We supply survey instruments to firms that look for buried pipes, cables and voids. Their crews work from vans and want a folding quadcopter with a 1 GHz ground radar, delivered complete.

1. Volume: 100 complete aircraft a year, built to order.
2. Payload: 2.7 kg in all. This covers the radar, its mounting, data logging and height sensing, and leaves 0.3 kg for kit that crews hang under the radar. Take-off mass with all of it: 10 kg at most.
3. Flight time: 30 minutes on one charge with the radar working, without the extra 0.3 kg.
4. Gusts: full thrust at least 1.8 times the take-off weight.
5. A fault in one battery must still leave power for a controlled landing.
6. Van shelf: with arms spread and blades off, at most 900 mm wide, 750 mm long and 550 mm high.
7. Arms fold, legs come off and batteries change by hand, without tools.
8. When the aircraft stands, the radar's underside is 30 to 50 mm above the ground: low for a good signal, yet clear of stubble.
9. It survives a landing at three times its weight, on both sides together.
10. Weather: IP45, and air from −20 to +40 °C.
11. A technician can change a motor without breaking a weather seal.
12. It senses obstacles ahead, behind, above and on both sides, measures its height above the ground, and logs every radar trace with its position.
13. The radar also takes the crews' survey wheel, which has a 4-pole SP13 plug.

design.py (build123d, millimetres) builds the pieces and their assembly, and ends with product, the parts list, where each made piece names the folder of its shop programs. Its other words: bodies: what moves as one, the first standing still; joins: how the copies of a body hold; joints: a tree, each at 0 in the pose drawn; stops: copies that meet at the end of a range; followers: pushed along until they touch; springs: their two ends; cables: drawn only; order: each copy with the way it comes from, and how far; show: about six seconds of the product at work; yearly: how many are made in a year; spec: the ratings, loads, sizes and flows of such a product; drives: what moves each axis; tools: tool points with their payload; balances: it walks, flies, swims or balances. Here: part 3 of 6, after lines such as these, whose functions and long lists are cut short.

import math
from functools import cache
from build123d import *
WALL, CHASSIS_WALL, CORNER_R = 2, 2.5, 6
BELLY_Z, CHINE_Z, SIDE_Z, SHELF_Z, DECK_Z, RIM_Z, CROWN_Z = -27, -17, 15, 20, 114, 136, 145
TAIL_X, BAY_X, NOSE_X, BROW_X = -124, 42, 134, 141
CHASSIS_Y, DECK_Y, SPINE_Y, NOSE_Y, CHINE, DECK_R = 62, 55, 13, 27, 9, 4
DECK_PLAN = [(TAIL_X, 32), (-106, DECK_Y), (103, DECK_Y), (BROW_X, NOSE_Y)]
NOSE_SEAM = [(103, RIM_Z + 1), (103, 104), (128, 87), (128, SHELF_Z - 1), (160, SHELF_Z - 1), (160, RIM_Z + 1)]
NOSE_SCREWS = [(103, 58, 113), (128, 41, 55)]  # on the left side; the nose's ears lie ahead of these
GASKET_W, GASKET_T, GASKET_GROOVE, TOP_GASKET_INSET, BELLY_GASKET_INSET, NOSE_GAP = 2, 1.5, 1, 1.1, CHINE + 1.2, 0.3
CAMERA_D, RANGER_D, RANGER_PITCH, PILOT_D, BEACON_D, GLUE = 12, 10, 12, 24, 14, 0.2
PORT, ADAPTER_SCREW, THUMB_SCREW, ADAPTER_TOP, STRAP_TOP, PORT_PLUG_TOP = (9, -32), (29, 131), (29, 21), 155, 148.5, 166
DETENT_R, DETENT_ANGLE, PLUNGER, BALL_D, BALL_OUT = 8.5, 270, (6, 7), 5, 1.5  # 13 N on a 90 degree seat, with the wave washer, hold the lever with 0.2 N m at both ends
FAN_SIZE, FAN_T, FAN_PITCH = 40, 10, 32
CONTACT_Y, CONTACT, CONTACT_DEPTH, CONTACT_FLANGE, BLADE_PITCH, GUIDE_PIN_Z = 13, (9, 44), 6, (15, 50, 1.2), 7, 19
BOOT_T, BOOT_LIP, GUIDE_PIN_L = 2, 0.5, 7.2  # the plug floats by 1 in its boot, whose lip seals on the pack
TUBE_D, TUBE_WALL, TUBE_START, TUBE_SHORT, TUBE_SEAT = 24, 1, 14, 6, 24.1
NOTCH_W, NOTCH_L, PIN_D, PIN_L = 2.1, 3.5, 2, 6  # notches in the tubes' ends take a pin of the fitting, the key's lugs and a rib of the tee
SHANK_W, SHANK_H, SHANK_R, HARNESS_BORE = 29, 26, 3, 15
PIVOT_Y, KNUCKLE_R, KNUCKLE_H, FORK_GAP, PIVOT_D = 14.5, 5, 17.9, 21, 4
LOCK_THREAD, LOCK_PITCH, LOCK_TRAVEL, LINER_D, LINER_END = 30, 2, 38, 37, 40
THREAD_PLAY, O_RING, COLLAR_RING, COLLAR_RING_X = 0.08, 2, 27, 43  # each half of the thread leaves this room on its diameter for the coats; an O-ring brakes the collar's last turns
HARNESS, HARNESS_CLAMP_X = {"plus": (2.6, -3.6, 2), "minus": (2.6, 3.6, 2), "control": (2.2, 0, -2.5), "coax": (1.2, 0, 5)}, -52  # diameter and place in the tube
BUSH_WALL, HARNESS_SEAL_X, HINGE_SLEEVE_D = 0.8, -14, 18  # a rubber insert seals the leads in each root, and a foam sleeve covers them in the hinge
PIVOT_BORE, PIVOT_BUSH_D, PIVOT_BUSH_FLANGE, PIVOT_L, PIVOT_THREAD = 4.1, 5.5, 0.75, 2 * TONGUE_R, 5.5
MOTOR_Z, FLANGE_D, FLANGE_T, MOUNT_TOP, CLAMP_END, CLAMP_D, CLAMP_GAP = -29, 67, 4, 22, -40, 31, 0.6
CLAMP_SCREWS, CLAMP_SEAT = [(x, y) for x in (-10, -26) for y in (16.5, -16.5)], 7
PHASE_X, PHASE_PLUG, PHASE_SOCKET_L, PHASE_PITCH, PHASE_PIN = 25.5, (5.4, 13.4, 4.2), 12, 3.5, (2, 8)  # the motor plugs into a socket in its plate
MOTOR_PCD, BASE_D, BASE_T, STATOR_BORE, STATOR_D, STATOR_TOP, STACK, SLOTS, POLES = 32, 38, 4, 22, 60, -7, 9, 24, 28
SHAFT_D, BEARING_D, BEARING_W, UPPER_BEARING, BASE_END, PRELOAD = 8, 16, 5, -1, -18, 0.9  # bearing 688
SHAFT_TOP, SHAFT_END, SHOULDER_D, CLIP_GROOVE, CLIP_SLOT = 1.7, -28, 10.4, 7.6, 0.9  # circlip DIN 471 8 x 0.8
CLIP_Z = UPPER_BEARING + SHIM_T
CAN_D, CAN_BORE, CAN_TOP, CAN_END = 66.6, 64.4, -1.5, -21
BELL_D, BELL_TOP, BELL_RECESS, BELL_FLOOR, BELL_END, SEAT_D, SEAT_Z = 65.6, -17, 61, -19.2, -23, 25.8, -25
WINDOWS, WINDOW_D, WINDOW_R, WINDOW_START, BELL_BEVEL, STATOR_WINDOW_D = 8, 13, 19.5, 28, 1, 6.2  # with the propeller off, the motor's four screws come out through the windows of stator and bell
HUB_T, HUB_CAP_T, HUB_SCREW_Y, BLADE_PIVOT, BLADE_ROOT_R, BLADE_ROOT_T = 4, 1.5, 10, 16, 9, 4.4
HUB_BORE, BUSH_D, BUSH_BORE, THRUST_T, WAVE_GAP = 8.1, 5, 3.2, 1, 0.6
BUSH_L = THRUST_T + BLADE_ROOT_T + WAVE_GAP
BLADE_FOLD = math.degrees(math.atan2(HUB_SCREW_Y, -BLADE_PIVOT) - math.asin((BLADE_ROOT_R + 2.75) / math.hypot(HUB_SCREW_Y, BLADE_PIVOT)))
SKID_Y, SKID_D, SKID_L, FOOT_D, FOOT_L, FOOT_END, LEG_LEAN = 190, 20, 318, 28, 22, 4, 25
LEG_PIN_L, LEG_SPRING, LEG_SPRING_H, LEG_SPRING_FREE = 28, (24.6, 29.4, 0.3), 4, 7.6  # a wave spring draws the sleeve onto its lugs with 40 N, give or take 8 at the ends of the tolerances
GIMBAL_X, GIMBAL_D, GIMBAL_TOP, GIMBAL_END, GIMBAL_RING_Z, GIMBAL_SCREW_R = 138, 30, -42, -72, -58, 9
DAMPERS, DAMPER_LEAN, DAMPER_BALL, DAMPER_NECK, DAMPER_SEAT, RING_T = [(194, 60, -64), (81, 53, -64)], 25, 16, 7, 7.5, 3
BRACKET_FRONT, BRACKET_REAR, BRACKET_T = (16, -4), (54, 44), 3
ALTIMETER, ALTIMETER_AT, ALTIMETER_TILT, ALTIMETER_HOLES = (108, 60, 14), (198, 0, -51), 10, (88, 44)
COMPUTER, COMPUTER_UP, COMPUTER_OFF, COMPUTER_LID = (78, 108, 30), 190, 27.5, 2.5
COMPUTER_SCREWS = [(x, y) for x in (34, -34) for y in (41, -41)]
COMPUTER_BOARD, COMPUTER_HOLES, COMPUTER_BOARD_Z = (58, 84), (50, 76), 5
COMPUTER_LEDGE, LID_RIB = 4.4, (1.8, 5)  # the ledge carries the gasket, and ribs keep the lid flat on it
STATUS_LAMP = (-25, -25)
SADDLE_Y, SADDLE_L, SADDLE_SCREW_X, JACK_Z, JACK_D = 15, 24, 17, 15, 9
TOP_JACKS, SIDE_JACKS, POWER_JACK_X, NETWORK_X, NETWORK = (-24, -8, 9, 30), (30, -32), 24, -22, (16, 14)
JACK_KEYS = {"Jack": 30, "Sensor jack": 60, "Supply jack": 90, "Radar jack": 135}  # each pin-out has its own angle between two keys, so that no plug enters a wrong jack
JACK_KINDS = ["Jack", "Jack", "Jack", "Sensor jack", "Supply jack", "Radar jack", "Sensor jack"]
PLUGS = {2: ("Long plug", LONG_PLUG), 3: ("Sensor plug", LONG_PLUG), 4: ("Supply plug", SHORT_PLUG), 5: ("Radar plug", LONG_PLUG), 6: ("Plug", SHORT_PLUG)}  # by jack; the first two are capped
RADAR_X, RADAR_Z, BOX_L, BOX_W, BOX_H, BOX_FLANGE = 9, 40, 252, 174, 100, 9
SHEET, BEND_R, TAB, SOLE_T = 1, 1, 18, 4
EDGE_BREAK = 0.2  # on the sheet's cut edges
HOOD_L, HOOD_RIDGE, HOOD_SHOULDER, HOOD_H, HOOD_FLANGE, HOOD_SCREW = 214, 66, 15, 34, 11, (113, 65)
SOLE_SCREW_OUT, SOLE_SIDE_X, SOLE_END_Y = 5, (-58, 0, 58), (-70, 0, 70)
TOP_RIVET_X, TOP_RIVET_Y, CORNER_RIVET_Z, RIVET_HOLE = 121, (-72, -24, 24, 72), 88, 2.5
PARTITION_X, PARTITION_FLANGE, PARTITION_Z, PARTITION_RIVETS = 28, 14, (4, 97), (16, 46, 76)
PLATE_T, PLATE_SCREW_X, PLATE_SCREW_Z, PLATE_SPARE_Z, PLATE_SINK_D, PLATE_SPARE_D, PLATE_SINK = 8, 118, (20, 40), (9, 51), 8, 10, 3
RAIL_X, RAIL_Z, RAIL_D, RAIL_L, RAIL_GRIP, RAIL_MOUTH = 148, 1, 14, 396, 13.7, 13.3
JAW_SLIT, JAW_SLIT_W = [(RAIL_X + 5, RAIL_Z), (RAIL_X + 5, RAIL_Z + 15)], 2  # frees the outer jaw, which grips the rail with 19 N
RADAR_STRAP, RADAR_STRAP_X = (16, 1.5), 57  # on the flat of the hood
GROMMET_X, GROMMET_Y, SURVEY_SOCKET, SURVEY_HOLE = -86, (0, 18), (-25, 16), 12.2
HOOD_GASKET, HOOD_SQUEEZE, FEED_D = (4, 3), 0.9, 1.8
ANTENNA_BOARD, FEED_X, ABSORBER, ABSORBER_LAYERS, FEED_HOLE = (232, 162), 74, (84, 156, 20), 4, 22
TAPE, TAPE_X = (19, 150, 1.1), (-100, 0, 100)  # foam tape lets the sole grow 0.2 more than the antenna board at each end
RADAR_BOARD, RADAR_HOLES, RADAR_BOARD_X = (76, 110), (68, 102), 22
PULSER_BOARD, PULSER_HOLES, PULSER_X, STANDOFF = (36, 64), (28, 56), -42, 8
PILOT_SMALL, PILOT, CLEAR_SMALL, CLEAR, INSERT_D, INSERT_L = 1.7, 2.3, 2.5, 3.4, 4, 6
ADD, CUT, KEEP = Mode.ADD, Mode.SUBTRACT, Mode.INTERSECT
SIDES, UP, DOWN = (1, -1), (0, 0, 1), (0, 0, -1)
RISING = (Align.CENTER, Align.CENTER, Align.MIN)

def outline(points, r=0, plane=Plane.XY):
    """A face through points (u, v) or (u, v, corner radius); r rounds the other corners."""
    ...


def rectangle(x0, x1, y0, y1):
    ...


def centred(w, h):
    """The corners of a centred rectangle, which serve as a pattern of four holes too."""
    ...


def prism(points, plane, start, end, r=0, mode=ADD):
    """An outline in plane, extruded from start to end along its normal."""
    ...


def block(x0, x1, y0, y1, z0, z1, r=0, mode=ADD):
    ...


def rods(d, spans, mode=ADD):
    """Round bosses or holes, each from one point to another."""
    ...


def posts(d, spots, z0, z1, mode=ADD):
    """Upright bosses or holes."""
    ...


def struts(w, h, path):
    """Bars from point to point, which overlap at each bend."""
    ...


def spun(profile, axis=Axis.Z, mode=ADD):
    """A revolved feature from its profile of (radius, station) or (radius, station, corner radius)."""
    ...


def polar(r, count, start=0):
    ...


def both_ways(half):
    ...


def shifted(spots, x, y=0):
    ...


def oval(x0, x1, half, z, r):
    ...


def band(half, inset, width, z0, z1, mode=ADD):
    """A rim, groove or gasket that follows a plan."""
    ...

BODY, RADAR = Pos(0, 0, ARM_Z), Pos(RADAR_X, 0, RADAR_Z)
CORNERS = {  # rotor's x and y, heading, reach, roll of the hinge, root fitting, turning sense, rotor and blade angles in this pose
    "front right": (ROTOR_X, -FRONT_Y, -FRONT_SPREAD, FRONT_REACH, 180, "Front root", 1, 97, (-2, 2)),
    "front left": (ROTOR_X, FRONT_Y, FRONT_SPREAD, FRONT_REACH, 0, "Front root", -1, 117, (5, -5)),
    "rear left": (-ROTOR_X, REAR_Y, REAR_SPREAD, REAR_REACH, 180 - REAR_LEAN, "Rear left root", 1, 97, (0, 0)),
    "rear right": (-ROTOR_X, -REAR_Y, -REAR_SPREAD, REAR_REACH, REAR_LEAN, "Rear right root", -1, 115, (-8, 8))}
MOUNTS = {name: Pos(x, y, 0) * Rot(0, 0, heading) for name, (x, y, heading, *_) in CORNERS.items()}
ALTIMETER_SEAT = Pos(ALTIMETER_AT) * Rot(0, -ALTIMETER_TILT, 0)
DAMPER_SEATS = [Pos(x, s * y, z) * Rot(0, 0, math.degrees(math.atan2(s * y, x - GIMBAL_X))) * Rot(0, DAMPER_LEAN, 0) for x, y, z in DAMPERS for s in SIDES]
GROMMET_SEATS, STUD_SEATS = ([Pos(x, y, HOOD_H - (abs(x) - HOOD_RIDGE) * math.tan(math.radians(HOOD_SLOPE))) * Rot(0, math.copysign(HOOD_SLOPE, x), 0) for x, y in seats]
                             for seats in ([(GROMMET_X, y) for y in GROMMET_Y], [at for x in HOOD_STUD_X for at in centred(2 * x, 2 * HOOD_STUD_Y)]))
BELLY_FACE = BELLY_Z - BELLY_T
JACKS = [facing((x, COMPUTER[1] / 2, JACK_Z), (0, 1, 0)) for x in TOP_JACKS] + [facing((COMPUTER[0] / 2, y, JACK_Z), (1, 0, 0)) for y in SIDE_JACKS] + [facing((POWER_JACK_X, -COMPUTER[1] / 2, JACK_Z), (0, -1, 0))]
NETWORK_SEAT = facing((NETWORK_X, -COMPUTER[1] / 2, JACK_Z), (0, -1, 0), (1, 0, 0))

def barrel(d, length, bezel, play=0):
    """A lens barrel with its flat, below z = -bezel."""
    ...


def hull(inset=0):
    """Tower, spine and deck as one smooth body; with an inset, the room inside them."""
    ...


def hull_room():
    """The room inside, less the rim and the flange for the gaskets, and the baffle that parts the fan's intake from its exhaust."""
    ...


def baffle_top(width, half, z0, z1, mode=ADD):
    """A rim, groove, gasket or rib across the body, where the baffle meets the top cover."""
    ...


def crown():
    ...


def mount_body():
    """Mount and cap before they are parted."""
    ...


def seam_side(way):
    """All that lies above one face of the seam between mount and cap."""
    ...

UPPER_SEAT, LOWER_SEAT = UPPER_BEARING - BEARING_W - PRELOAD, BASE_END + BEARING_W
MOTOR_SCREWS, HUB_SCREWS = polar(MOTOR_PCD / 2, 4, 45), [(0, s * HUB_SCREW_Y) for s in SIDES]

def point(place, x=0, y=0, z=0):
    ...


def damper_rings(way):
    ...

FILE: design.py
def make_camera_bracket():
    (foot_y, foot_z), (rear_x, rear_y) = BRACKET_FRONT, BRACKET_REAR
    with BuildPart() as bracket:
        prism(rectangle(-foot_y - 11, foot_y + 11, foot_z - 9, foot_z + 5), Plane.YZ, NOSE_X, NOSE_X + 2 * BRACKET_T, r=4)
        for s, front, rear in zip(SIDES, DAMPER_SEATS[:2], DAMPER_SEATS[2:]):
            top, knee, hip = (NOSE_X + 5.2, s * (foot_y + 6.5), foot_z - 4), (167, s * 44, -34), (90, s * 47, -42)
            struts(7.5, 8, [top, knee, point(front, -7, 0, DAMPER_SEAT + 2)])
            struts(6, 6.5, [knee, hip, point(rear, -6, 0, DAMPER_SEAT + 2)])
            struts(5, 5, [hip, (rear_x + 8, s * rear_y, BELLY_FACE - 3.5)])
            struts(4, 5, [(NOSE_X + 4, s * (foot_y + 6), foot_z - 6), (141, s * 45, -36.5)])
            block(rear_x - 5, rear_x + 10, s * rear_y - 4.5, s * rear_y + 4.5, BELLY_FACE - BRACKET_T, BELLY_FACE, r=3)
        struts(5, 5, [(167, 44, -34), (167, -44, -34)])
        damper_rings(1)
        rods(CLEAR, [((NOSE_X, s * foot_y, foot_z), (NOSE_X + BRACKET_T, s * foot_y, foot_z)) for s in SIDES], CUT)
        rods(6.2, [((NOSE_X + BRACKET_T, s * foot_y, foot_z), (NOSE_X + 30, s * foot_y, foot_z)) for s in SIDES], CUT)
        posts(CLEAR, [(rear_x, s * rear_y) for s in SIDES], BELLY_FACE - 6, BELLY_FACE, CUT)
    return bracket.part


def make_camera_carrier():
    hub = Vector(GIMBAL_X, 0, GIMBAL_RING_Z + 3)
    with BuildPart() as carrier:
        posts(GIMBAL_D + 8, [(GIMBAL_X, 0)], GIMBAL_RING_Z, GIMBAL_RING_Z + 8)
        for seat in DAMPER_SEATS:
            end = point(seat, -6, 0, -DAMPER_SEAT - 2)
            way = Vector(end.X - GIMBAL_X, end.Y).normalized()
            struts(5, 5.5, [hub + way * 16, hub + way * 44, end])
        damper_rings(-1)
        posts(GIMBAL_D + GLUE, [(GIMBAL_X, 0)], GIMBAL_END, GIMBAL_TOP, CUT)
    return carrier.part


def altimeter_holes():
    return shifted(centred(*ALTIMETER_HOLES), ALTIMETER[0] / 2)


def make_altimeter_bracket():
    length, width, _ = ALTIMETER
    x, _, z = ALTIMETER_AT
    low = GIMBAL_END - BRACKET_T
    with BuildPart() as bracket:
        posts(GIMBAL_D + 4, [(GIMBAL_X, 0)], low, GIMBAL_END)
        prism([(GIMBAL_X, low), (x - 20, low, 6), (x - 4, z - 1), (x - 8, z + 1), (x - 22, GIMBAL_END + 2, 4), (GIMBAL_X + 18, GIMBAL_END), (GIMBAL_X, GIMBAL_END)], Plane.XZ, -12, 12)
        with Locations(ALTIMETER_SEAT):
            prism([(-9, -13), (0, -width / 2), (length + 4, -width / 2), (length + 14, -width / 2 + 8), (length + 14, width / 2 - 8), (length + 4, width / 2), (0, width / 2), (-9, 13)], Plane.XY, 0, BRACKET_T, r=3)
            posts(CLEAR, altimeter_holes(), 0, BRACKET_T, CUT)
        posts(CLEAR, shifted(polar(GIMBAL_SCREW_R, 3, 60), GIMBAL_X), low, GIMBAL_END, CUT)
    return bracket.part


COMPUTER_PLAN = [(s * COMPUTER[0] / 2, COMPUTER[1] / 2) for s in (-1, 1)]


def saddle_screws():
    return [(s * SADDLE_SCREW_X, SADDLE_Y + y) for s in SIDES for y in (-7, 7)]


def strut_seat():
    rods(TUBE_D, [((0, -60, -COMPUTER_OFF), (0, 60, -COMPUTER_OFF))], CUT)

def make_computer_case():
    w, h, t = COMPUTER
    rim = t - COMPUTER_LID
    with BuildPart() as case:
        prism(centred(w, h), Plane.XY, 0, rim, r=3)
        with BuildPart(mode=CUT):
            prism(centred(w - 2 * WALL, h - 2 * WALL), Plane.XY, WALL, rim - 2.6, r=1)
            prism(centred(w - 2 * COMPUTER_LEDGE, h - 2 * COMPUTER_LEDGE), Plane.XY, WALL, rim, r=3)
            posts(7, COMPUTER_SCREWS, 0, rim, CUT)
            posts(6, centred(*COMPUTER_HOLES), 0, COMPUTER_BOARD_Z, CUT)
        block(-22, 22, SADDLE_Y - SADDLE_L / 2, SADDLE_Y + SADDLE_L / 2, -COMPUTER_OFF + CLAMP_GAP / 2, 0, r=3)  # saddle on the strut
        strut_seat()
        prism(rectangle(-18, 18, -COMPUTER_OFF + TUBE_D / 2 + 3, -3), Plane.XZ, -SADDLE_Y - SADDLE_L / 2, SADDLE_L / 2 - SADDLE_Y, r=3, mode=CUT)
        with Locations(*[(s * w / 2, 0, 0) for s in SIDES]):  # blind windows in the flanks
            prism(rectangle(8, 20, JACK_Z + 4, JACK_Z + 9), Plane.YZ, -0.8, 0.8, r=1, mode=CUT)
            prism(rectangle(-47, -41, JACK_Z + 3, JACK_Z + 6), Plane.YZ, -0.8, 0.8, r=1, mode=CUT)
        prism(rectangle(-4, 10, JACK_Z - 3, JACK_Z + 3), Plane.XZ, h / 2 - 0.8, h / 2, r=2, mode=CUT)  # and between the lower ports
        band(COMPUTER_PLAN, TOP_GASKET_INSET - 0.1, GASKET_W + 0.2, rim - GASKET_GROOVE, rim, CUT)
        with Locations(*JACKS):
            posts(JACK_D + GLUE, [(0, 0)], -WALL - 0.5, 0, CUT)
        with Locations(NETWORK_SEAT):
            prism(centred(NETWORK[0] + GLUE, NETWORK[1] + GLUE), Plane.XY, -WALL, 0, mode=CUT)
        posts(PILOT_SMALL, COMPUTER_SCREWS, rim - 8, rim, CUT)
        posts(PILOT_SMALL, centred(*COMPUTER_HOLES), -0.5, COMPUTER_BOARD_Z, CUT)
        posts(PILOT, saddle_screws(), -COMPUTER_OFF, -COMPUTER_OFF + 9, CUT)
    return case.part


def make_computer_lid():
    w, h, _ = COMPUTER
    with BuildPart() as lid:
        prism(centred(w, h), Plane.XY, 0, COMPUTER_LID, r=3)
        chamfer(lid.faces().sort_by(Axis.Z)[-1].edges(), 0.8)
        (t, depth), x, y = LID_RIB, w / 2 - COMPUTER_LEDGE - 0.3, h / 2 - COMPUTER_LEDGE - 0.3
        with Locations(Rot(0, 0, 0), Rot(0, 0, 180)):
            block(x - t, x, 4.5 - COMPUTER_SCREWS[0][1], COMPUTER_SCREWS[0][1] - 4.5, -depth, 0)
            block(3 - x, x - 3, y - t, y, -depth, 0)
        posts(CLEAR_SMALL, COMPUTER_SCREWS, 0, COMPUTER_LID, CUT)
        posts(4.6, COMPUTER_SCREWS, 1.2, COMPUTER_LID, CUT)
        posts(2, [(14 * k, h / 2 - 7) for k in range(-2, 3)], COMPUTER_LID - 0.6, COMPUTER_LID, CUT)  # blind windows over the ports
        posts(3 + GLUE, [STATUS_LAMP], 0, COMPUTER_LID, CUT)
        block(8, 20, -17, -3, COMPUTER_LID - 1, COMPUTER_LID, r=1.5, mode=CUT)  # recess of the service flap
        block(10, 18, -12, -8, COMPUTER_LID - 1, COMPUTER_LID, r=1)  # and its grip
    return lid.part


def make_computer_strap():
    y0, y1, face = SADDLE_Y - SADDLE_L / 2, SADDLE_Y + SADDLE_L / 2, -COMPUTER_OFF - CLAMP_GAP / 2
    with BuildPart() as strap:
        rods(TUBE_D + 6, [((0, y0, -COMPUTER_OFF), (0, y1, -COMPUTER_OFF))])
        block(-20, 20, y0, y1, face, 0, mode=CUT)
        block(-22, 22, y0, y1, face - 3, face, r=3)
        strut_seat()
        posts(CLEAR, saddle_screws(), face - 3, face, CUT)
        posts(6, saddle_screws(), face - 15, face - 3, CUT)
    return strap.part


# ---------------------------------------------------------------- radar

def folded(line):
    """The section of a sheet that is folded along line and lies on its left, with the radii of its bends."""
    points = [Vector(p) for p in line]
    normals = [Vector(UP).cross(b - a).normalized() for a, b in zip(points, points[1:])]
    near, far = [], []
    for p, a, b in zip(points, normals[:1] + normals, normals + normals[-1:]):
        turn = a.cross(b).Z
        radii = (0, 0) if abs(turn) < 1e-6 else (BEND_R + SHEET, BEND_R) if turn > 0 else (BEND_R, BEND_R + SHEET)
        q = p + (a + b) * (SHEET / (1 + a.dot(b)))
        near.append((p.X, p.Y, radii[0]))
        far.append((q.X, q.Y, radii[1]))
    return near + far[::-1]


def deburred(points, plane, start, end):
    """A prism of sheet whose cut edges are broken."""
    with BuildPart() as sheet:
        prism(points, plane, start, end)
        cuts = [face for face in sheet.faces().filter_by(GeomType.PLANE) if 2 * face.area < SHEET * face.outer_wire().length]
        edges = [edge for face in cuts for edge in face.edges()]
        chamfer([edge for edge in edges if edges.count(edge) == 1], EDGE_BREAK)
    return sheet.part


def across(spots, y0, y1):
    """Spans through both long walls."""
    return [((x, s * y0, z), (x, s * y1, z)) for x, z in spots for s in SIDES]


SETBACK = BEND_R + SHEET
PARTITION_RIVET_X = PARTITION_X - PARTITION_FLANGE / 2 - 1
WALL_RIVETS = [(s * PLATE_SCREW_X, CORNER_RIVET_Z) for s in SIDES] + [(s * PARTITION_RIVET_X, z) for s in SIDES for z in PARTITION_RIVETS]
DECK_RIVETS = [(s * TOP_RIVET_X, y) for s in SIDES for y in TOP_RIVET_Y]
HOOD_SCREWS = centred(2 * HOOD_SCREW[0], 2 * HOOD_SCREW[1])
PLATE_SCREWS = [(s * PLATE_SCREW_X, z) for s in SIDES for z in PLATE_SCREW_Z]
PLATE_HOLES = [(PLATE_SCREW_X, z) for z in sorted(PLATE_SCREW_Z + PLATE_SPARE_Z)]
PLATE_SINKS = [(PLATE_SINK_D, PLATE_SCREW_Z), (PLATE_SPARE_D, PLATE_SPARE_Z)]
SIDE_SOLE_SCREWS = [(x, s * (BOX_W / 2 + SOLE_SCREW_OUT)) for s in SIDES for x in SOLE_SIDE_X]
END_SOLE_SCREWS = [(s * (BOX_L / 2 + SOLE_SCREW_OUT), y) for s in SIDES for y in SOLE_END_Y]
BOARD_STANDOFFS = shifted(centred(*RADAR_HOLES), RADAR_BOARD_X) + shifted(centred(*PULSER_HOLES), PULSER_X)
FEEDS = [(s * FEED_X, 0) for s in SIDES]
CLINCH_M3, CLINCH_M4, CLEAR_M4, GROMMET_HOLE, STUD_HOLE = 4.2, 5.4, 4.5, 8, 3
INSIDE_Y, INSIDE_Z = BOX_W / 2 - SHEET, BOX_H - SHEET
END_WALL_HALF, END_TAB_Z = INSIDE_Y - SETBACK, (4, BOX_H - 5)


def channel(x, flange):
    """A plate across the box at x, with a flange on each long wall."""
    return [(x - flange, -INSIDE_Y), (x, -INSIDE_Y), (x, INSIDE_Y), (x - flange, INSIDE_Y)]


SHIELD_LINE = both_ways([(BOX_W / 2 + BOX_FLANGE, SHEET), (BOX_W / 2, SHEET), (BOX_W / 2, BOX_H)])
SHIELD_TOP_HOLES = [(RIVET_HOLE, DECK_RIVETS), (CLEAR, HOOD_SCREWS), (CLINCH_M3, BOARD_STANDOFFS), (GROMMET_HOLE, FEEDS)]
END_WALL_LINE = [(BOX_L / 2 + BOX_FLANGE, SHEET), (BOX_L / 2, SHEET), (BOX_L / 2, INSIDE_Z), (BOX_L / 2 - TAB, INSIDE_Z)]
HOOD_LINE = both_ways([(HOOD_L / 2 + HOOD_FLANGE, SHEET), (HOOD_L / 2, SHEET), (HOOD_L / 2, HOOD_SHOULDER), (HOOD_RIDGE, HOOD_H)])


def make_shield():
    w = BOX_W / 2
    with BuildPart() as shield:
        add(deburred(folded(SHIELD_LINE), Plane.YZ, -BOX_L / 2, BOX_L / 2))
        rods(RIVET_HOLE, across(WALL_RIVETS, w - SHEET, w), CUT)
        rods(CLEAR_M4, across(PLATE_SCREWS, w - SHEET, w), CUT)
        for d, spots in SHIELD_TOP_HOLES:
            posts(d, spots, BOX_H - SHEET, BOX_H, CUT)
        posts(CLEAR, SIDE_SOLE_SCREWS, 0, SHEET, CUT)
    return shield.part


def make_end_wall():
    w, top = INSIDE_Y, INSIDE_Z
    with BuildPart() as wall:
        prism(folded(END_WALL_LINE), Plane.XZ, -END_WALL_HALF, END_WALL_HALF)
        prism(folded(channel(BOX_L / 2, TAB)), Plane.XY, *END_TAB_Z)
        rods(RIVET_HOLE, across([(PLATE_SCREW_X, CORNER_RIVET_Z)], w - SHEET, w), CUT)
        rods(CLINCH_M4, across(PLATE_SCREWS[:2], w - SHEET, w), CUT)
        posts(RIVET_HOLE, [(TOP_RIVET_X, y) for y in TOP_RIVET_Y], top - SHEET, top, CUT)
        posts(CLINCH_M3, [(HOOD_SCREW[0], s * HOOD_SCREW[1]) for s in SIDES], top - SHEET, top, CUT)
        posts(CLEAR, END_SOLE_SCREWS[:len(SOLE_END_Y)], 0, SHEET, CUT)
    return wall.part


def make_partition():
    with BuildPart() as partition:
        prism(folded(channel(PARTITION_X, PARTITION_FLANGE)), Plane.XY, *PARTITION_Z)
        rods(RIVET_HOLE, across([(PARTITION_RIVET_X, z) for z in PARTITION_RIVETS], INSIDE_Y - SHEET, INSIDE_Y), CUT)
    return partition.part


HOOD_TOP_HALF = BOX_W / 2 - SETBACK
HOOD_FOLD = HOOD_RIDGE - 3  # the cheeks hang on the flat top only


def hood_cheek():
    """One half of a side wall, from its fold down."""
    top = HOOD_H - SETBACK
    return [(HOOD_FOLD, top), (HOOD_FOLD, top - 1), (HOOD_RIDGE + 3, top - 1), (HOOD_L / 2, HOOD_SHOULDER - 1), (HOOD_L / 2, 0.3)]


@cache
def make_hood():
    w = BOX_W / 2
    with BuildPart() as hood:
        add(deburred(folded(HOOD_LINE), Plane.XZ, -HOOD_TOP_HALF, HOOD_TOP_HALF))
        add(deburred(folded([(w, HOOD_H - 5), (w, HOOD_H), (-w, HOOD_H), (-w, HOOD_H - 5)]), Plane.YZ, -HOOD_FOLD, HOOD_FOLD))
        with Locations((0, w, 0), (0, SHEET - w, 0)):
            add(deburred(both_ways(hood_cheek()), Plane.XZ, 0, SHEET))
        posts(CLEAR, HOOD_SCREWS, 0, SHEET, CUT)
        with Locations(*GROMMET_SEATS):
            posts(GROMMET_HOLE, [(0, 0)], -2, 1, CUT)
        with Locations(*STUD_SEATS):
            posts(STUD_HOLE, [(0, 0)], -2, 1, CUT)
        x, z = SURVEY_SOCKET
        rods(SURVEY_HOLE, [((x, -w, z), (x, SHEET - w, z))], CUT)
    return hood.part


def make_sole():
    screws = SIDE_SOLE_SCREWS + END_SOLE_SCREWS
    with BuildPart() as sole:
        prism(centred(BOX_L + 2 * BOX_FLANGE + 2, BOX_W + 2 * BOX_FLANGE + 2), Plane.XY, -SOLE_T, 0, r=4)
        posts(CLEAR, screws, -SOLE_T, 0, CUT)
    return sole.part


def make_absorber():
    with BuildPart() as absorber:
        with BuildSketch():
            RectangleRounded(*ABSORBER[:2], 4)
            Circle(FEED_HOLE / 2, mode=CUT)
        extrude(amount=ABSORBER[2])
    return absorber.part


def plate_outline():
    """X along the radar, Y up; the notch snaps over the rail."""
    inner, clear = BOX_L / 2 - 21, BOX_L / 2 + BOX_FLANGE + 2
    with BuildSketch(mode=Mode.PRIVATE) as sketch:
        add(outline([(inner, 2, 3), (clear, 2, 2.2), (clear, -7, 1), (RAIL_X + 11, -7, 1), (RAIL_X + 11, 17, 4), (BOX_L / 2 + 1, 58, 4), (inner, 58, 4)]))
        with Locations((RAIL_X, RAIL_Z)):
            Circle(RAIL_GRIP / 2, mode=CUT)
            gap = RAIL_MOUTH / 2
            add(outline([(-gap, 0), (-gap, -4), (-gap - 1.5, -9), (gap + 1.5, -9), (gap, -4), (gap, 0)]), mode=CUT)
    return sketch.face()


@cache
def make_corner_plate():
    """Its inner face lies on z = 0."""
    with BuildPart() as plate:
        extrude(plate_outline(), PLATE_T, dir=UP)
        with BuildSketch():
            SlotArc(Edge.make_line(*JAW_SLIT), JAW_SLIT_W)
        extrude(amount=PLATE_T, mode=CUT)
        posts(CLEAR_M4, PLATE_HOLES, 0, PLATE_T, CUT)
        for d, heights in PLATE_SINKS:
            posts(d, [(PLATE_SCREW_X, z) for z in heights], PLATE_T - PLATE_SINK, PLATE_T, CUT)
    return plate.part


def make_mirrored_corner_plate():
    return mirror(make_corner_plate(), Plane.YZ)


# ---------------------------------------------------------------- bought parts

def turned_part(profile):
    with BuildPart() as part:
        spun(profile)
    return part.part


def ring(bore, d, z0, z1):
    return turned_part([(bore / 2, z0), (d / 2, z0), (d / 2, z1), (bore / 2, z1)])


def socket_screw(d, length, head, key):
    with BuildPart() as screw:
        spun([(0, -length), (0.38 * d, -length), (d / 2, 0.12 * d - length), (d / 2, 0), *head, (0, head[-1][1])])
        with BuildSketch(Plane.XY.offset(head[-1][1])):
            RegularPolygon(key / 2, 6, major_radius=False)
        extrude(amount=-0.55 * head[-1][1], mode=CUT)
    return screw.part


def cap_screw(d, length):
    head, key = {2: (1.9, 1.5), 3: (2.75, 2.5)}[d]
    return socket_screw(d, length, [(head, 0), (head, 0.9 * d), (head - 0.08 * d, d)], key)


def button_screw(d, length):
    return socket_screw(d, length, [(0.95 * d, 0), (0.95 * d, 0.08 * d), (0.75 * d, 0.38 * d), (0.42 * d, 0.55 * d)], {3: 2, 4: 2.5}[d])


def tapping_screw(d, length):
    head, high = 0.95 * d, 0.83 * d
    with BuildPart() as screw:
        spun([(0, -length), (0.1 * d, -length), (d / 2, 0.8 * d - length), (d / 2, 0), (head, 0), (head, 0.55 * high), (0.62 * d, high), (0, high)])
        with Locations(Rot(0, 0, 0), Rot(0, 0, 90)):
            block(-0.45 * d, 0.45 * d, -0.1 * d, 0.1 * d, 0.45 * high, high, mode=CUT)
    return screw.part


def lock_nut(d, flats, height):
    with BuildPart() as nut:
        with BuildSketch():
            RegularPolygon(flats / 2, 6, major_radius=False)
        extrude(amount=0.8 * d)
        Cylinder(0.47 * flats, height, align=RISING)
        Cylinder(d / 2, height, align=RISING, mode=CUT)
    return nut.part


def clinch_nut(d, shank, body, height):
    return turned_part([(d / 2, -0.9), (shank / 2, -0.9), (shank / 2, 0), (body / 2, 0), (body / 2, height), (d / 2, height)])


def make_rivet():
    grip = 2 * SHEET
    return turned_part([(0.6, 0.7), (1.6, 0.6), (2.4, 0.2), (2.4, 0), (1.2, 0), (1.2, -grip), (1.7, -grip), (1.7, -grip - 1), (1.2, -grip - 2), (0, -grip - 2), (0, -0.5), (0.6, -0.5)])


def make_pivot_bolt():
    with BuildPart() as bolt:
        add(socket_screw(PIVOT_D, PIVOT_L, [(3.5, 0), (3.5, 2), (3.1, 2.4)], 2.5))
        posts(3, [(0, 0)], -PIVOT_L - PIVOT_THREAD, -PIVOT_L)
    return bolt.part


def make_pivot_bush():
    return turned_part([(2.03, PIVOT_BUSH_FLANGE - 4), (PIVOT_BUSH_D / 2, PIVOT_BUSH_FLANGE - 4), (PIVOT_BUSH_D / 2, 0), (4.5, 0), (4.5, PIVOT_BUSH_FLANGE), (2.03, PIVOT_BUSH_FLANGE)])


def wave_washer(bore, d, t, height):
    rise = (height - t) / 2
    waves = [Edge.make_spline([(x, y, rise + rise * math.cos(math.radians(45 * k))) for k, (x, y) in enumerate(polar(r, 24))], periodic=True) for r in (bore / 2, d / 2)]
    with BuildPart() as washer:
        extrude(Face.make_surface_from_curves(*waves), amount=t, dir=UP)
    return washer.part


def make_leg_spring():
    """Three turns of three and a half waves, crest on crest."""
    (bore, d, t), turns, steps = LEG_SPRING, 3, 28
    layer = (LEG_SPRING_H + 0.05) / turns
    rise = [k // steps * layer + (layer - t - 0.05) * math.sin(3.5 * math.pi * (k % steps) / steps) ** 2 for k in range(turns * steps - 1)]
    waves = [Edge.make_spline([(*polar(r, 1, 360 * k / steps)[0], z) for k, z in enumerate(rise)], parameters=list(range(len(rise)))) for r in (bore / 2, d / 2)]
    with BuildPart() as spring:
        extrude(Face.make_surface_from_curves(*waves), amount=t, dir=UP)
    return spring.part


def make_circlip():
    with BuildPart() as clip:
        with BuildSketch():
            with Locations((0, 0.3)):
                Circle(5)
            with Locations((0, -4.6)):
                RectangleRounded(6.6, 3.6, 1)
            Circle(CLIP_GROOVE / 2, mode=CUT)
            Rectangle(1.8, 8, align=(Align.CENTER, Align.MAX), mode=CUT)
            with Locations((2.1, -5.1), (-2.1, -5.1)):
                Circle(0.6, mode=CUT)
        extrude(amount=0.8)
    return clip.part


def make_stator():
    with BuildPart() as stator:
        with BuildSketch(Plane.XY.offset(STATOR_TOP)):
            Circle(STATOR_D / 2)
            with PolarLocations(25.5, SLOTS, 180 / SLOTS):
                Rectangle(11, 1, mode=CUT)
            Circle(STATOR_BORE / 2, mode=CUT)
            with Locations(*MOTOR_SCREWS):
                Circle(STATOR_WINDOW_D / 2, mode=CUT)
        extrude(amount=-STACK)
        with PolarLocations(0, SLOTS):  # coils
            prism([(20.5, -2), (28.5, -3), (28.5, 3), (20.5, 2)], Plane.XY, STATOR_TOP - STACK - 2.4, STATOR_TOP + 2.4)
    return stator.part


def make_magnet_ring():
    with BuildPart() as rotor:
        add(ring(CAN_BORE, CAN_D, CAN_END, CAN_TOP))
        with PolarLocations(0, POLES):
            block(STATOR_D / 2 + 0.3, CAN_BORE / 2 + 0.3, -2.7, 2.7, STATOR_TOP - STACK - 0.5, STATOR_TOP + 0.5)
    return rotor.part


def lens_barrel(d, length, bezel):
    r = d / 2
    with BuildPart() as unit:
        add(barrel(d, length, bezel))
        spun([(0, -bezel), (r + 1, -bezel), (r + 1, 0), (0.8 * r, 0), (0.7 * r, -0.9 * bezel), (0.5 * r, -0.9 * bezel), (0.3 * r, -0.4 * bezel), (0, -0.2 * bezel)])
    return unit.part


def o_ring(bore):
    with BuildPart() as seal:
        Torus((bore + O_RING) / 2, O_RING / 2)
    return seal.part


def pin(length):
    r = PIN_D / 2
    return turned_part([(0, 0), (r - 0.2, 0), (r, 0.2), (r, length - 0.2), (r - 0.2, length), (0, length)])


def make_plunger():
    r, length = PLUNGER[0] / 2, PLUNGER[1]
    return turned_part([(0, -length), (r - 0.4, -length), (r, 0.4 - length), (r, 0), (BALL_D / 2 + 0.05, 0), (BALL_D / 2 + 0.05, -BALL_D), (0, -BALL_D)])


def make_plunger_ball():
    with BuildPart() as ball:
        Sphere(BALL_D / 2)
    return ball.part


def gasket(half, inset, z):
    with BuildPart() as strip:
        band(half, inset, GASKET_W, z, z + GASKET_T)
    return strip.part


def make_top_gasket():
    """Round the rim, with a length of the same strip along the baffle."""
    with BuildPart() as strip:
        add(gasket(DECK_PLAN, TOP_GASKET_INSET, RIM_Z - GASKET_GROOVE))
        baffle_top(GASKET_W, DECK_Y - WALL, RIM_Z - GASKET_GROOVE, RIM_Z - GASKET_GROOVE + GASKET_T)
    return strip.part


def make_fan_collar():
    with BuildPart() as collar:
        prism(centred(FAN_SIZE + 2 * GASKET_T, FAN_SIZE + 2 * GASKET_T), Plane.XY, -2, 2, r=2 + GASKET_T)
        prism(centred(FAN_SIZE, FAN_SIZE), Plane.XY, -2, 2, r=2, mode=CUT)
    return collar.part


def make_hood_gasket():
    """Stuck along the inside of the hood's walls, and pressed on the deck."""
    (width, height), length = HOOD_GASKET, HOOD_L - 2 * SHEET
    with BuildPart() as strip:
        prism(centred(length, 2 * INSIDE_Y), Plane.XY, -HOOD_SQUEEZE, height - HOOD_SQUEEZE, r=1)
        prism(centred(length - 2 * width, 2 * (INSIDE_Y - width)), Plane.XY, -HOOD_SQUEEZE, height, r=1, mode=CUT)
    return strip.part


def make_antenna_tape():
    with BuildPart() as strip:
        Box(*TAPE, align=RISING)
    return strip.part


def make_nose_seal():
    """In the left half of the seam between nose shell and upper frame, across the baffle too."""
    with BuildPart() as bead:
        prism([*NOSE_SEAM[:4], *shifted(NOSE_SEAM[3::-1], -NOSE_GAP)], Plane.XZ, -70, 0)
        add(hull(), mode=KEEP)
        add(hull_room(), mode=CUT)
        block(0, BROW_X, 0, CHASSIS_Y, SHELF_Z + GASKET_T - GASKET_GROOVE, RIM_Z - GASKET_GROOVE, mode=KEEP)
        rods(7, [((x - 1, y, z), (x, y, z)) for x, y, z in NOSE_SCREWS], CUT)
    return bead.part


def make_mount_seal():
    """In the seam between mount and cap, from the tube on one side round the controller to the tube on the other."""
    with BuildPart() as bead:
        prism(seam_side(-1), Plane.XZ, -40, 40)
        prism(seam_side(1), Plane.XZ, -40, 40, mode=CUT)
        add(mount_body(), mode=KEEP)
        block(-14, 40, -40, 40, MOTOR_Z, MOUNT_TOP, mode=KEEP)
        posts(CLEAR, CLAMP_SCREWS, -1, 1, CUT)
    return bead.part


def make_ranger():
    with BuildPart() as ranger:
        prism(centred(24, 12), Plane.XY, -5, 0, r=5.5)
        posts(RANGER_D, [(s * RANGER_PITCH / 2, 0) for s in SIDES], 0, 2.4)
    return ranger.part


def make_beacon():
    r = BEACON_D / 2
    return turned_part([(0, -6), (r - 1, -6), (r - 1, 0), (r, 0), (r, 9, r - 0.5), (0, 9)])


def module(w, h, t, holes=None, d=CLEAR):
    """A shielded electronic module or a cell, standing on z = 0."""
    with BuildPart() as unit:
        prism(centred(w, h), Plane.XY, 0, t, r=2)
        if holes:
            posts(d, centred(*holes), 0, t, CUT)
    return unit.part


def make_fan():
    with BuildPart() as fan:
        add(module(FAN_SIZE, FAN_SIZE, FAN_T, (FAN_PITCH, FAN_PITCH), 3.5))
        posts(37.4, [(0, 0)], 0, FAN_T, CUT)
        posts(21, [(0, 0)], 0, FAN_T - 0.5)
        with PolarLocations(0, 3):
            block(9, 19.2, -1.5, 1.5, 0, 2)
        with Locations(*[Rot(0, 0, 360 / 7 * k) * Pos(14, 0, 6) * Rot(35, 0, 0) for k in range(7)]):
            Box(8, 9, 0.8)
    return fan.part


def make_pack_socket():
    """In the pack's lid; Z points at the aircraft. Its funnels catch the guide pins 1.2 off centre."""
    w, h, t = CONTACT_FLANGE
    with BuildPart() as socket:
        prism(centred(w, h), Plane.XY, -t, 0, r=2)
        prism(centred(*CONTACT), Plane.XY, -GUIDE_PIN_L, -t)
        with GridLocations(0, BLADE_PITCH, 1, 5):
            block(-3.1, 3.1, -0.6, 0.6, -CONTACT_DEPTH, 0, mode=CUT)
            prism([(-1.1, 0), (0, -1.1), (1.1, 0)], Plane.YZ, -3.1, 3.1, mode=CUT)
        with GridLocations(0, 2 * GUIDE_PIN_Z, 1, 2):
            spun([(0, 0), (2.1, 0), (1.55, -0.6), (1.55, -GUIDE_PIN_L), (0, -GUIDE_PIN_L)], mode=CUT)
    return socket.part


def make_pack_plug():
    with BuildPart() as plug:
        prism(centred(*CONTACT), Plane.XY, 0, CONTACT_DEPTH)
        with GridLocations(0, BLADE_PITCH, 1, 5):
            block(-3, 3, -0.55, 0.55, 0.3 - CONTACT_DEPTH, 0)
        with GridLocations(0, 2 * GUIDE_PIN_Z, 1, 2):
            spun([(0, 0), (1.5, 0), (1.5, -CONTACT_DEPTH), (0.7, -GUIDE_PIN_L), (0, -GUIDE_PIN_L)])
    return plug.part


def make_plug_boot():
    with BuildPart() as boot:
        prism(centred(*[size + 2 * BOOT_T for size in CONTACT]), Plane.XY, -BOOT_LIP, CONTACT_DEPTH, r=BOOT_T)
        prism(centred(*CONTACT), Plane.XY, -BOOT_LIP, CONTACT_DEPTH, mode=CUT)
    return boot.part


def make_port_socket():
    with BuildPart() as socket:
        prism(centred(14, 8), Plane.XY, RIM_Z - 2, CROWN_Z - 2.5, r=3)
        prism(centred(8.4, 2.6), Plane.XY, RIM_Z, CROWN_Z, r=1.2, mode=CUT)  # USB-C
    return socket.part


def make_port_adapter():
    x, z = ADAPTER_SCREW
    with BuildPart() as adapter:
        prism([(-14, RIM_Z + 3), (x, RIM_Z + 3), (x, ADAPTER_TOP - 3), (x - 4, ADAPTER_TOP), (-20, ADAPTER_TOP)], Plane.XZ, 24, 46)
        prism([(-DECK_Y - 7, DECK_Z + 3), (-DECK_Y, DECK_Z + 3), (-DECK_Y, RIM_Z + 3), (29, RIM_Z + 3), (29, STRAP_TOP, 2), (-DECK_Y - 7, STRAP_TOP, 3)], Plane.YZ, x - 9, x + 9)
        add(crown(), mode=CUT)
        with Locations(PORT):
            prism(centred(15, 9), Plane.XY, RIM_Z, ADAPTER_TOP, r=3, mode=CUT)  # window for its plug
        posts(CLEAR, [THUMB_SCREW], RIM_Z, STRAP_TOP, CUT)
        rods(2, [((x + 8.5, y, STRAP_TOP - 1.8), (x + 9, y, STRAP_TOP - 1.8)) for y in (-46, -24, -2)], CUT)
        rods(CLEAR, [((x, -DECK_Y, z), (x, -DECK_Y - 7, z))], CUT)
        rods(6, [((x, -DECK_Y - 5, z), (x, -DECK_Y - 7, z))], CUT)
    return adapter.part


def make_port_plug():
    with BuildPart() as plug:
        prism(centred(8.42, 2.62), Plane.XY, RIM_Z + 0.2, CROWN_Z, r=1.2)  # USB-C
        loft([oval(-half, half, thick, z, 2) for z, half, thick in ((CROWN_Z - 2.5, 6, 3.2), (PORT_PLUG_TOP - 8, 6, 3.2), (PORT_PLUG_TOP, 2.2, 2.2))], ruled=True)
    return plug.part


def make_thumb_screw():
    return turned_part([(0, -8), (1.5, -8), (1.5, 0), (3, 0), (3, 1), (1.8, 1.5), (1.8, 4), (4.5, 4, 0.5), (4.5, 8, 0.5), (0, 8)])


def make_damper():
    r, neck, top = DAMPER_BALL / 2, DAMPER_NECK / 2, DAMPER_SEAT + RING_T
    half = [(5, DAMPER_SEAT), (neck, DAMPER_SEAT), (neck, top), (5, top), (4, top + 1.5)]
    with BuildPart() as damper:
        spun([(r, -4, 5), (r, 4, 5), *half, (2, top + 1.5), (2, top + 10), (0, top + 10), (0, -top - 1.5), *[(x, -z) for x, z in half[::-1]]])
        Sphere(r - 2, mode=CUT)
        posts(4, [(0, 0)], -top - 2, 0, CUT)
    return damper.part


def make_gimbal_port():
    ring_top = GIMBAL_RING_Z + 8
    with BuildPart() as port:
        spun([(0, GIMBAL_END), (GIMBAL_D / 2, GIMBAL_END, 1), (GIMBAL_D / 2, ring_top), (GIMBAL_D / 2 + 2, ring_top), (GIMBAL_D / 2 + 2, GIMBAL_TOP, 3), (0, GIMBAL_TOP)])
        posts(3, polar(GIMBAL_SCREW_R, 3, 60), GIMBAL_END, GIMBAL_END + 8, CUT)
    return port.part


def make_altimeter():
    length, width, height = ALTIMETER
    with BuildPart() as altimeter:
        block(0, length, -width / 2, width / 2, -height, 0, r=4)
        fillet(altimeter.faces().sort_by(Axis.Z)[0].edges(), 2)
        posts(3, altimeter_holes(), -8, 0, CUT)
    return altimeter.part


def jack_keys(kind, play=0, mode=ADD):
    with Locations(Rot(0, 0, 0), Rot(0, 0, JACK_KEYS[kind])):
        block(2.4 - play, 3.1, -0.4 - play, 0.4 + play, -2, 6, mode=mode)


def make_jack(kind):
    r = JACK_D / 2
    with BuildPart() as jack:
        spun([(0, -9), (r, -9), (r, 0), (r + 2, 0), (r + 2, 2), (r + 0.5, 2), (r + 0.5, 6), (3, 6), (3, -2), (0, -2)])
        jack_keys(kind)
    return jack.part


def make_plug(k):
    length = PLUGS[k][1]
    with BuildPart() as plug:
        spun([(0, -2), (3, -2), (3, 6), (5, 6), (5, 0.55 * length), (3.8, 0.6 * length), (2.6, length), (0, length)])
        jack_keys(JACK_KINDS[k], 0.05, CUT)
    return plug.part


def make_jack_cap():
    r = JACK_D / 2
    with BuildPart() as cap:
        spun([(0, 9), (r + 2.2, 9, 0.8), (r + 2.2, 2.5), (r + 0.4, 2.5), (r + 0.4, 6), (0, 6)])
        posts(1.4, polar(r + 2.4, 12), 2.5, 9, CUT)
    return cap.part


def make_phase_socket():
    (w, h, _), (d, length) = PHASE_PLUG, PHASE_PIN
    with BuildPart() as socket:
        prism(centred(w, h), Plane.XY, 0, PHASE_SOCKET_L, r=1)
        posts(d, [(0, k * PHASE_PITCH) for k in (-1, 0, 1)], 0, length + 0.5, CUT)
    return socket.part


def make_phase_plug():
    (w, h, t), (d, length) = PHASE_PLUG, PHASE_PIN
    with BuildPart() as plug:
        prism(centred(w, h), Plane.XY, -t, 0, r=1)
        posts(d + 0.04, [(0, k * PHASE_PITCH) for k in (-1, 0, 1)], 0, length)
    return plug.part


def make_inline_plug():
    return turned_part([(0, -14), (4, -14), (6.5, -9), (6.5, -3), (8, -3, 1), (8, 4, 1), (6.5, 4), (6.5, 9), (4, 14), (0, 14)])


def make_cable_tag():
    """Z runs along its cable."""
    with BuildPart() as tag:
        posts(4.8, [(0, 0)], -9, 9)
        block(0, 21, -0.25, 0.25, -9, 9)
        posts(4.2, [(0, 0)], -9, 9, CUT)
    return tag.part


def make_network_jack():
    with BuildPart() as jack:
        prism(centred(*NETWORK), Plane.XY, -11, 0)
        prism(centred(NETWORK[0] + 3, NETWORK[1] + 3), Plane.XY, 0, 1.5, r=1)
        prism(centred(11.7, 8), Plane.XY, -9, 2, mode=CUT)  # RJ45
        block(-3.1, 3.1, 0, 4.7, -9, -1, mode=CUT)
    return jack.part


def make_network_plug():
    with BuildPart() as plug:
        prism(centred(11.6, 7.9), Plane.XY, -9, 2)
        prism([(3, -7), (4.55, -1.6), (4.55, -1.05), (3, -1.05)], Plane.YZ, -3, 3)  # latch
        loft([oval(-7.5, 7.5, 6, 2, 2), oval(-7.5, 7.5, 6, 20, 2), oval(-3.5, 3.5, 3.5, 30, 3)], ruled=True)
    return plug.part


def make_survey_socket():
    return turned_part([(0, -12), (6, -12), (6, 0), (9, 0), (9, 3), (6.5, 3), (6.5, 12), (4, 12), (4, 4), (0, 4)])


def make_survey_cap():
    with BuildPart() as cap:
        spun([(0, 20), (2.5, 20, 0.5), (2.5, 18.5), (1.5, 18.5), (1.5, 17), (8.5, 17, 1.5), (8.5, 5), (6.5, 5), (6.5, 12), (0, 12)])
        with PolarLocations(9, 10):
            posts(2, [(0, 0)], 5, 17, CUT)
    return cap.part


def make_panel_nut():
    with BuildPart() as nut:
        with BuildSketch():
            RegularPolygon(7.5, 6, major_radius=False)
            Circle(6, mode=CUT)
        extrude(amount=2.5)
    return nut.part


def make_grommet(bore):
    return turned_part([(bore / 2, 1.8), (5.5, 1.8, 1), (5.5, 0), (4, 0), (4, -SHEET), (4.8, -SHEET), (3.8, -SHEET - 1.8), (bore / 2, -SHEET - 1.8)])

def split_grommet(hole, panel, leads):
    """For a panel under z = 0; leads: the diameter and place of each."""
    r = hole / 2
    with BuildPart() as grommet:
        spun([(0, 1.2), (r + 0.8, 1.2, 0.5), (r + 0.8, 0), (r, 0), (r, -panel), (r + 0.8, -panel), (r, -panel - 1.2), (0, -panel - 1.2)])
        for d, x, y in leads:
            posts(d, [(x, y)], -panel - 1.2, 1.2, CUT)
    return grommet.part


def make_seam_sealer():
    """In the seam between the hood's cheek and its slope and end, down to the gasket."""
    x, start, foot = HOOD_L / 2, HOOD_FOLD + 0.2, HOOD_GASKET[1] - HOOD_SQUEEZE
    with BuildPart() as bead:
        prism([(x, foot), (x, HOOD_SHOULDER, SETBACK), (HOOD_RIDGE, HOOD_H, SETBACK), (start, HOOD_H), (start, HOOD_H - 5), (HOOD_RIDGE, HOOD_H - 5), (x - 4, HOOD_SHOULDER - 3), (x - 4, foot)], Plane.XZ, 3 - INSIDE_Y, -INSIDE_Y)
        add(make_hood(), mode=CUT)
    return bead.part


def harness_bush(length):
    r = HARNESS_BORE / 2
    return turned_part([(r - BUSH_WALL, -length), (r + 0.02, -length), (r + 0.02, 0), (r + 1, 0), (r + 1, BUSH_WALL), (r - BUSH_WALL, BUSH_WALL, 0.6)])


def lead_bush(d):
    """Lines a hole of the heat spreader."""
    r = d / 2
    return turned_part([(r - 0.4, -FLANGE_T), (r + 0.04, -FLANGE_T), (r + 0.04, 0), (r + 0.8, 0), (r + 0.8, 0.6), (r - 0.4, 0.6, 0.3)])


def harness_insert(bore, oversize):
    """Squeezed in its bore, it closes on the four leads."""
    with BuildPart() as clamp:
        rods(bore + oversize, [((-4, 0, 0), (4, 0, 0))])
        chamfer(clamp.edges().filter_by(GeomType.CIRCLE), oversize / 2)
        for d, y, z in HARNESS.values():
            rods(d, [((-4, y, z), (4, y, z))], CUT)
    return clamp.part


def make_stud():
    """Its ribbed neck clinches itself in the sheet."""
    r = STUD_HOLE / 2
    return turned_part([(0, 0), (r + 0.08, 0), (r + 0.08, SHEET), (r, SHEET), (r, 6), (0, 6)])


def make_radar_strap():
    """Over the hood and round both skids; Z counts from the ground."""
    width, t = RADAR_STRAP
    edge, top, low = BOX_W / 2, RADAR_Z + BOX_H + HOOD_H + t / 2, FOOT_D / 2
    r, out, down = (SKID_D + t) / 2 + 0.2, SKID_Y - edge, top - low
    lean = math.atan2(out, down) - math.asin(r / math.hypot(out, down))
    y, z = SKID_Y - r * math.cos(lean), low - r * math.sin(lean)
    spans = [((-width / 2, s * SKID_Y, low), (width / 2, s * SKID_Y, low)) for s in SIDES]
    with BuildPart() as strap:
        struts(width, t, [(0, -y, z), (0, -edge, top), (0, edge, top), (0, y, z)])
        rods(SKID_D + 2 * t, spans)
        rods(SKID_D, spans, CUT)
    return strap.part


def make_light_pipe():
    return turned_part([(0, -21), (1.5, -21), (1.5, 0), (1.8, 0), (1.8, 0.4), (0, 0.8)])


def make_power_button():
    return turned_part([(0, -14), (6, -14), (6, 0), (7, 0), (7, 1.5, 0.5), (4.5, 1.5), (4.5, 1), (0, 1)])


def make_radio_antenna():
    return turned_part([(0, 0), (8.4, 0), (8.4, 4), (3, 5), (3, 56, 2), (0, 56)])


def make_satellite_antenna():
    return turned_part([(0, 0), (19, 0), (19, 2), (15, 2), (14, 34, 2), (0, 34)])


# ---------------------------------------------------------------- where each copy goes, and in what order

PLACES, BODIES, JOINS, JOINTS, STOPS, SPRINGS, DRIVES = {}, {"frame": []}, [], [], [], [], []
FLIP, HALF_TURN = Rot(180, 0, 0), Rot(0, 0, 180)


def copies(piece, places, body="frame"):
    """Lists copies of a piece on a body, and gives their names."""
    first = len(PLACES.setdefault(piece, [])) + 1
    PLACES[piece] += places
    names = [f"{piece}-{first + k}" for k in range(len(places))]
    BODIES.setdefault(body, []).extend(names)
    return names


def copy(piece, place, body="frame"):
    return copies(piece, [place], body)[0]


def xyz(place, x=0, y=0, z=0):
    return [round(v, 3) for v in point(place, x, y, z)]


def way(place, x=0, y=0, z=1):
    return [round(v, 6) for v in point(place, x, y, z) - point(place)]


def step(names, direction=None, travel=40):
    return {"put": [names] if isinstance(names, str) else names, **({"from": list(direction), "travel": travel} if direction else {})}


def fitted(piece, places, body="frame", host=None, how="glue", back=False, travel=25):
    """Steps for small parts that each come in along their own Z, and their joins to a host."""
    steps = {}
    for name, place in zip(copies(piece, places, body), places):
        steps.setdefault(tuple(way(place, z=-1 if back else 1)), []).append(name)
        if host:
            JOINS.append([name, host, how])
    return [step(names, direction, travel) for direction, names in steps.items()]


def group(name, steps, direction=None, travel=60):
    return [{"group": name, "steps": steps}, step("@" + name, direction, travel)]


def spots(place, points, z, turn=Pos()):
    return [place * Pos(x, y, z) * turn for x, y in points]


def join(name, host, how="glue"):
    JOINS.append([name, host, how])
    return name


def joint(name, kind, on, moves, place, axis=UP, stops=(), **words):
    JOINTS.append({"name": name, "type": kind, "on": on, "moves": moves, "at": xyz(place), "axis": way(place, *axis), **words})
    STOPS.extend({"joint": name, "at": at, "between": list(pair)} for at, pair in stops)


def motor(corner):
    """The motor's steps, and its bell's place."""
    arm, rotor = f"{corner} arm", f"{corner} rotor"
    fixed = BODY * MOUNTS[corner] * Pos(0, 0, MOTOR_Z)
    turning = Pos(fixed.position) * Rot(0, 0, CORNERS[corner][7])
    base, bell = copy("Motor base", fixed, arm), copy("Motor bell", turning, rotor)
    stator, magnets = join(copy("Stator", fixed, arm), base), join(copy("Magnet ring", turning, rotor), bell)  # both bonded with toughened epoxy
    shaft = join(copy("Motor shaft", turning, rotor), bell, "press")
    steps = [step(base), step(copy("Preload washer", fixed * Pos(0, 0, UPPER_SEAT), arm), UP), step(copy("Bearing spacer", turning * Pos(0, 0, LOWER_SEAT), rotor), UP)]
    for z, direction in ((UPPER_BEARING - BEARING_W, UP), (BASE_END, DOWN)):
        outer = copy("Bearing outer ring", fixed * Pos(0, 0, z), arm)
        steps.append(step([outer, copy("Bearing inner ring", turning * Pos(0, 0, z), rotor)], direction))
    join(outer, base, "press")
    steps += [step(stator, DOWN), *group(f"{corner} bell", [step(bell), step(shaft, UP), step(magnets, UP)], DOWN)]
    steps += [*fitted("Shim", [turning * Pos(0, 0, UPPER_BEARING)], rotor), step(join(copy("Circlip", turning * Pos(0, 0, CLIP_Z), rotor), shaft, "snap"), UP, 10)]
    joint(rotor, "hinge", arm, rotor, fixed, (0, 0, CORNERS[corner][6]))
    DRIVES.append({"joint": rotor, "by": [stator, magnets], "rated": 0.75, "peak": 1.3, "speed": 30000, "brake": False})  # 130 rpm/V, 10 A rated, and the board limits it to 18 A; hover takes 0.63 N m at 3,200 rpm, and the peak gives 44 N at 4,600
    return steps, turning


def propeller(corner, bell):
    rotor, sense, folds = f"{corner} rotor", CORNERS[corner][6], CORNERS[corner][8]
    under = SEAT_Z - HUB_T
    steps = [step(copy("Hub plate", bell * Pos(0, 0, under), rotor), DOWN)]
    steps += fitted("Screw M3x10 cap", spots(bell, HUB_SCREWS, under, FLIP), rotor)
    heads = steps[-1]["put"]
    pivots = [bell * Rot(0, 0, turn) * Pos(BLADE_PIVOT, 0, 0) for turn in (0, 180)]
    sleeves = copies("Pivot sleeve", [p * Pos(0, 0, under - BUSH_L) for p in pivots], rotor)
    steps += [step(sleeves, DOWN), step(copies("Thrust washer", [p * Pos(0, 0, under - THRUST_T) for p in pivots], rotor), DOWN)]
    springs = copies("Wave washer", [p * Pos(0, 0, under - BUSH_L) for p in pivots], rotor)
    for k, (pivot, fold) in enumerate(zip(pivots, folds)):
        name, place = f"{corner} blade {k + 1}", pivot * Pos(0, 0, under - THRUST_T - BLADE_ROOT_T / 2) * Rot(0, 0, fold)
        blade = copy("Left turning blade" if sense > 0 else "Right turning blade", place, name)
        ends = [round(-BLADE_FOLD - fold, 2), round(BLADE_FOLD - fold, 2)]
        joint(name, "hinge", rotor, name, place, range=ends, holds_by=[springs[k], blade], stops=[(ends[0], (blade, heads[1 - k])), (ends[1], (blade, heads[k]))])
        steps.append(step(blade, DOWN))
    steps += [step(springs, DOWN), step(copy("Hub cap", bell * Pos(0, 0, under - BUSH_L - HUB_CAP_T), rotor), DOWN)]
    return steps + fitted("Screw M3x12", [p * Pos(0, 0, under - BUSH_L - HUB_CAP_T) * FLIP for p in pivots], rotor)


def folding(corner):
    """What is set before an arm folds: its collar off, and its blades turned clear of the body."""
    _, _, heading, _, _, _, sense, angle, folds = CORNERS[corner]
    side = 1 if corner in ("front left", "rear right") else -1
    turn = (heading - side * 30 - side * 90 - angle + 180) % 360 - 180
    return {f"{corner} collar": LOCK_TRAVEL / LOCK_PITCH * 360, f"{corner} rotor": sense * turn, f"{corner} blade 1": side * 90 - folds[0], f"{corner} blade 2": -side * 90 - folds[1]}
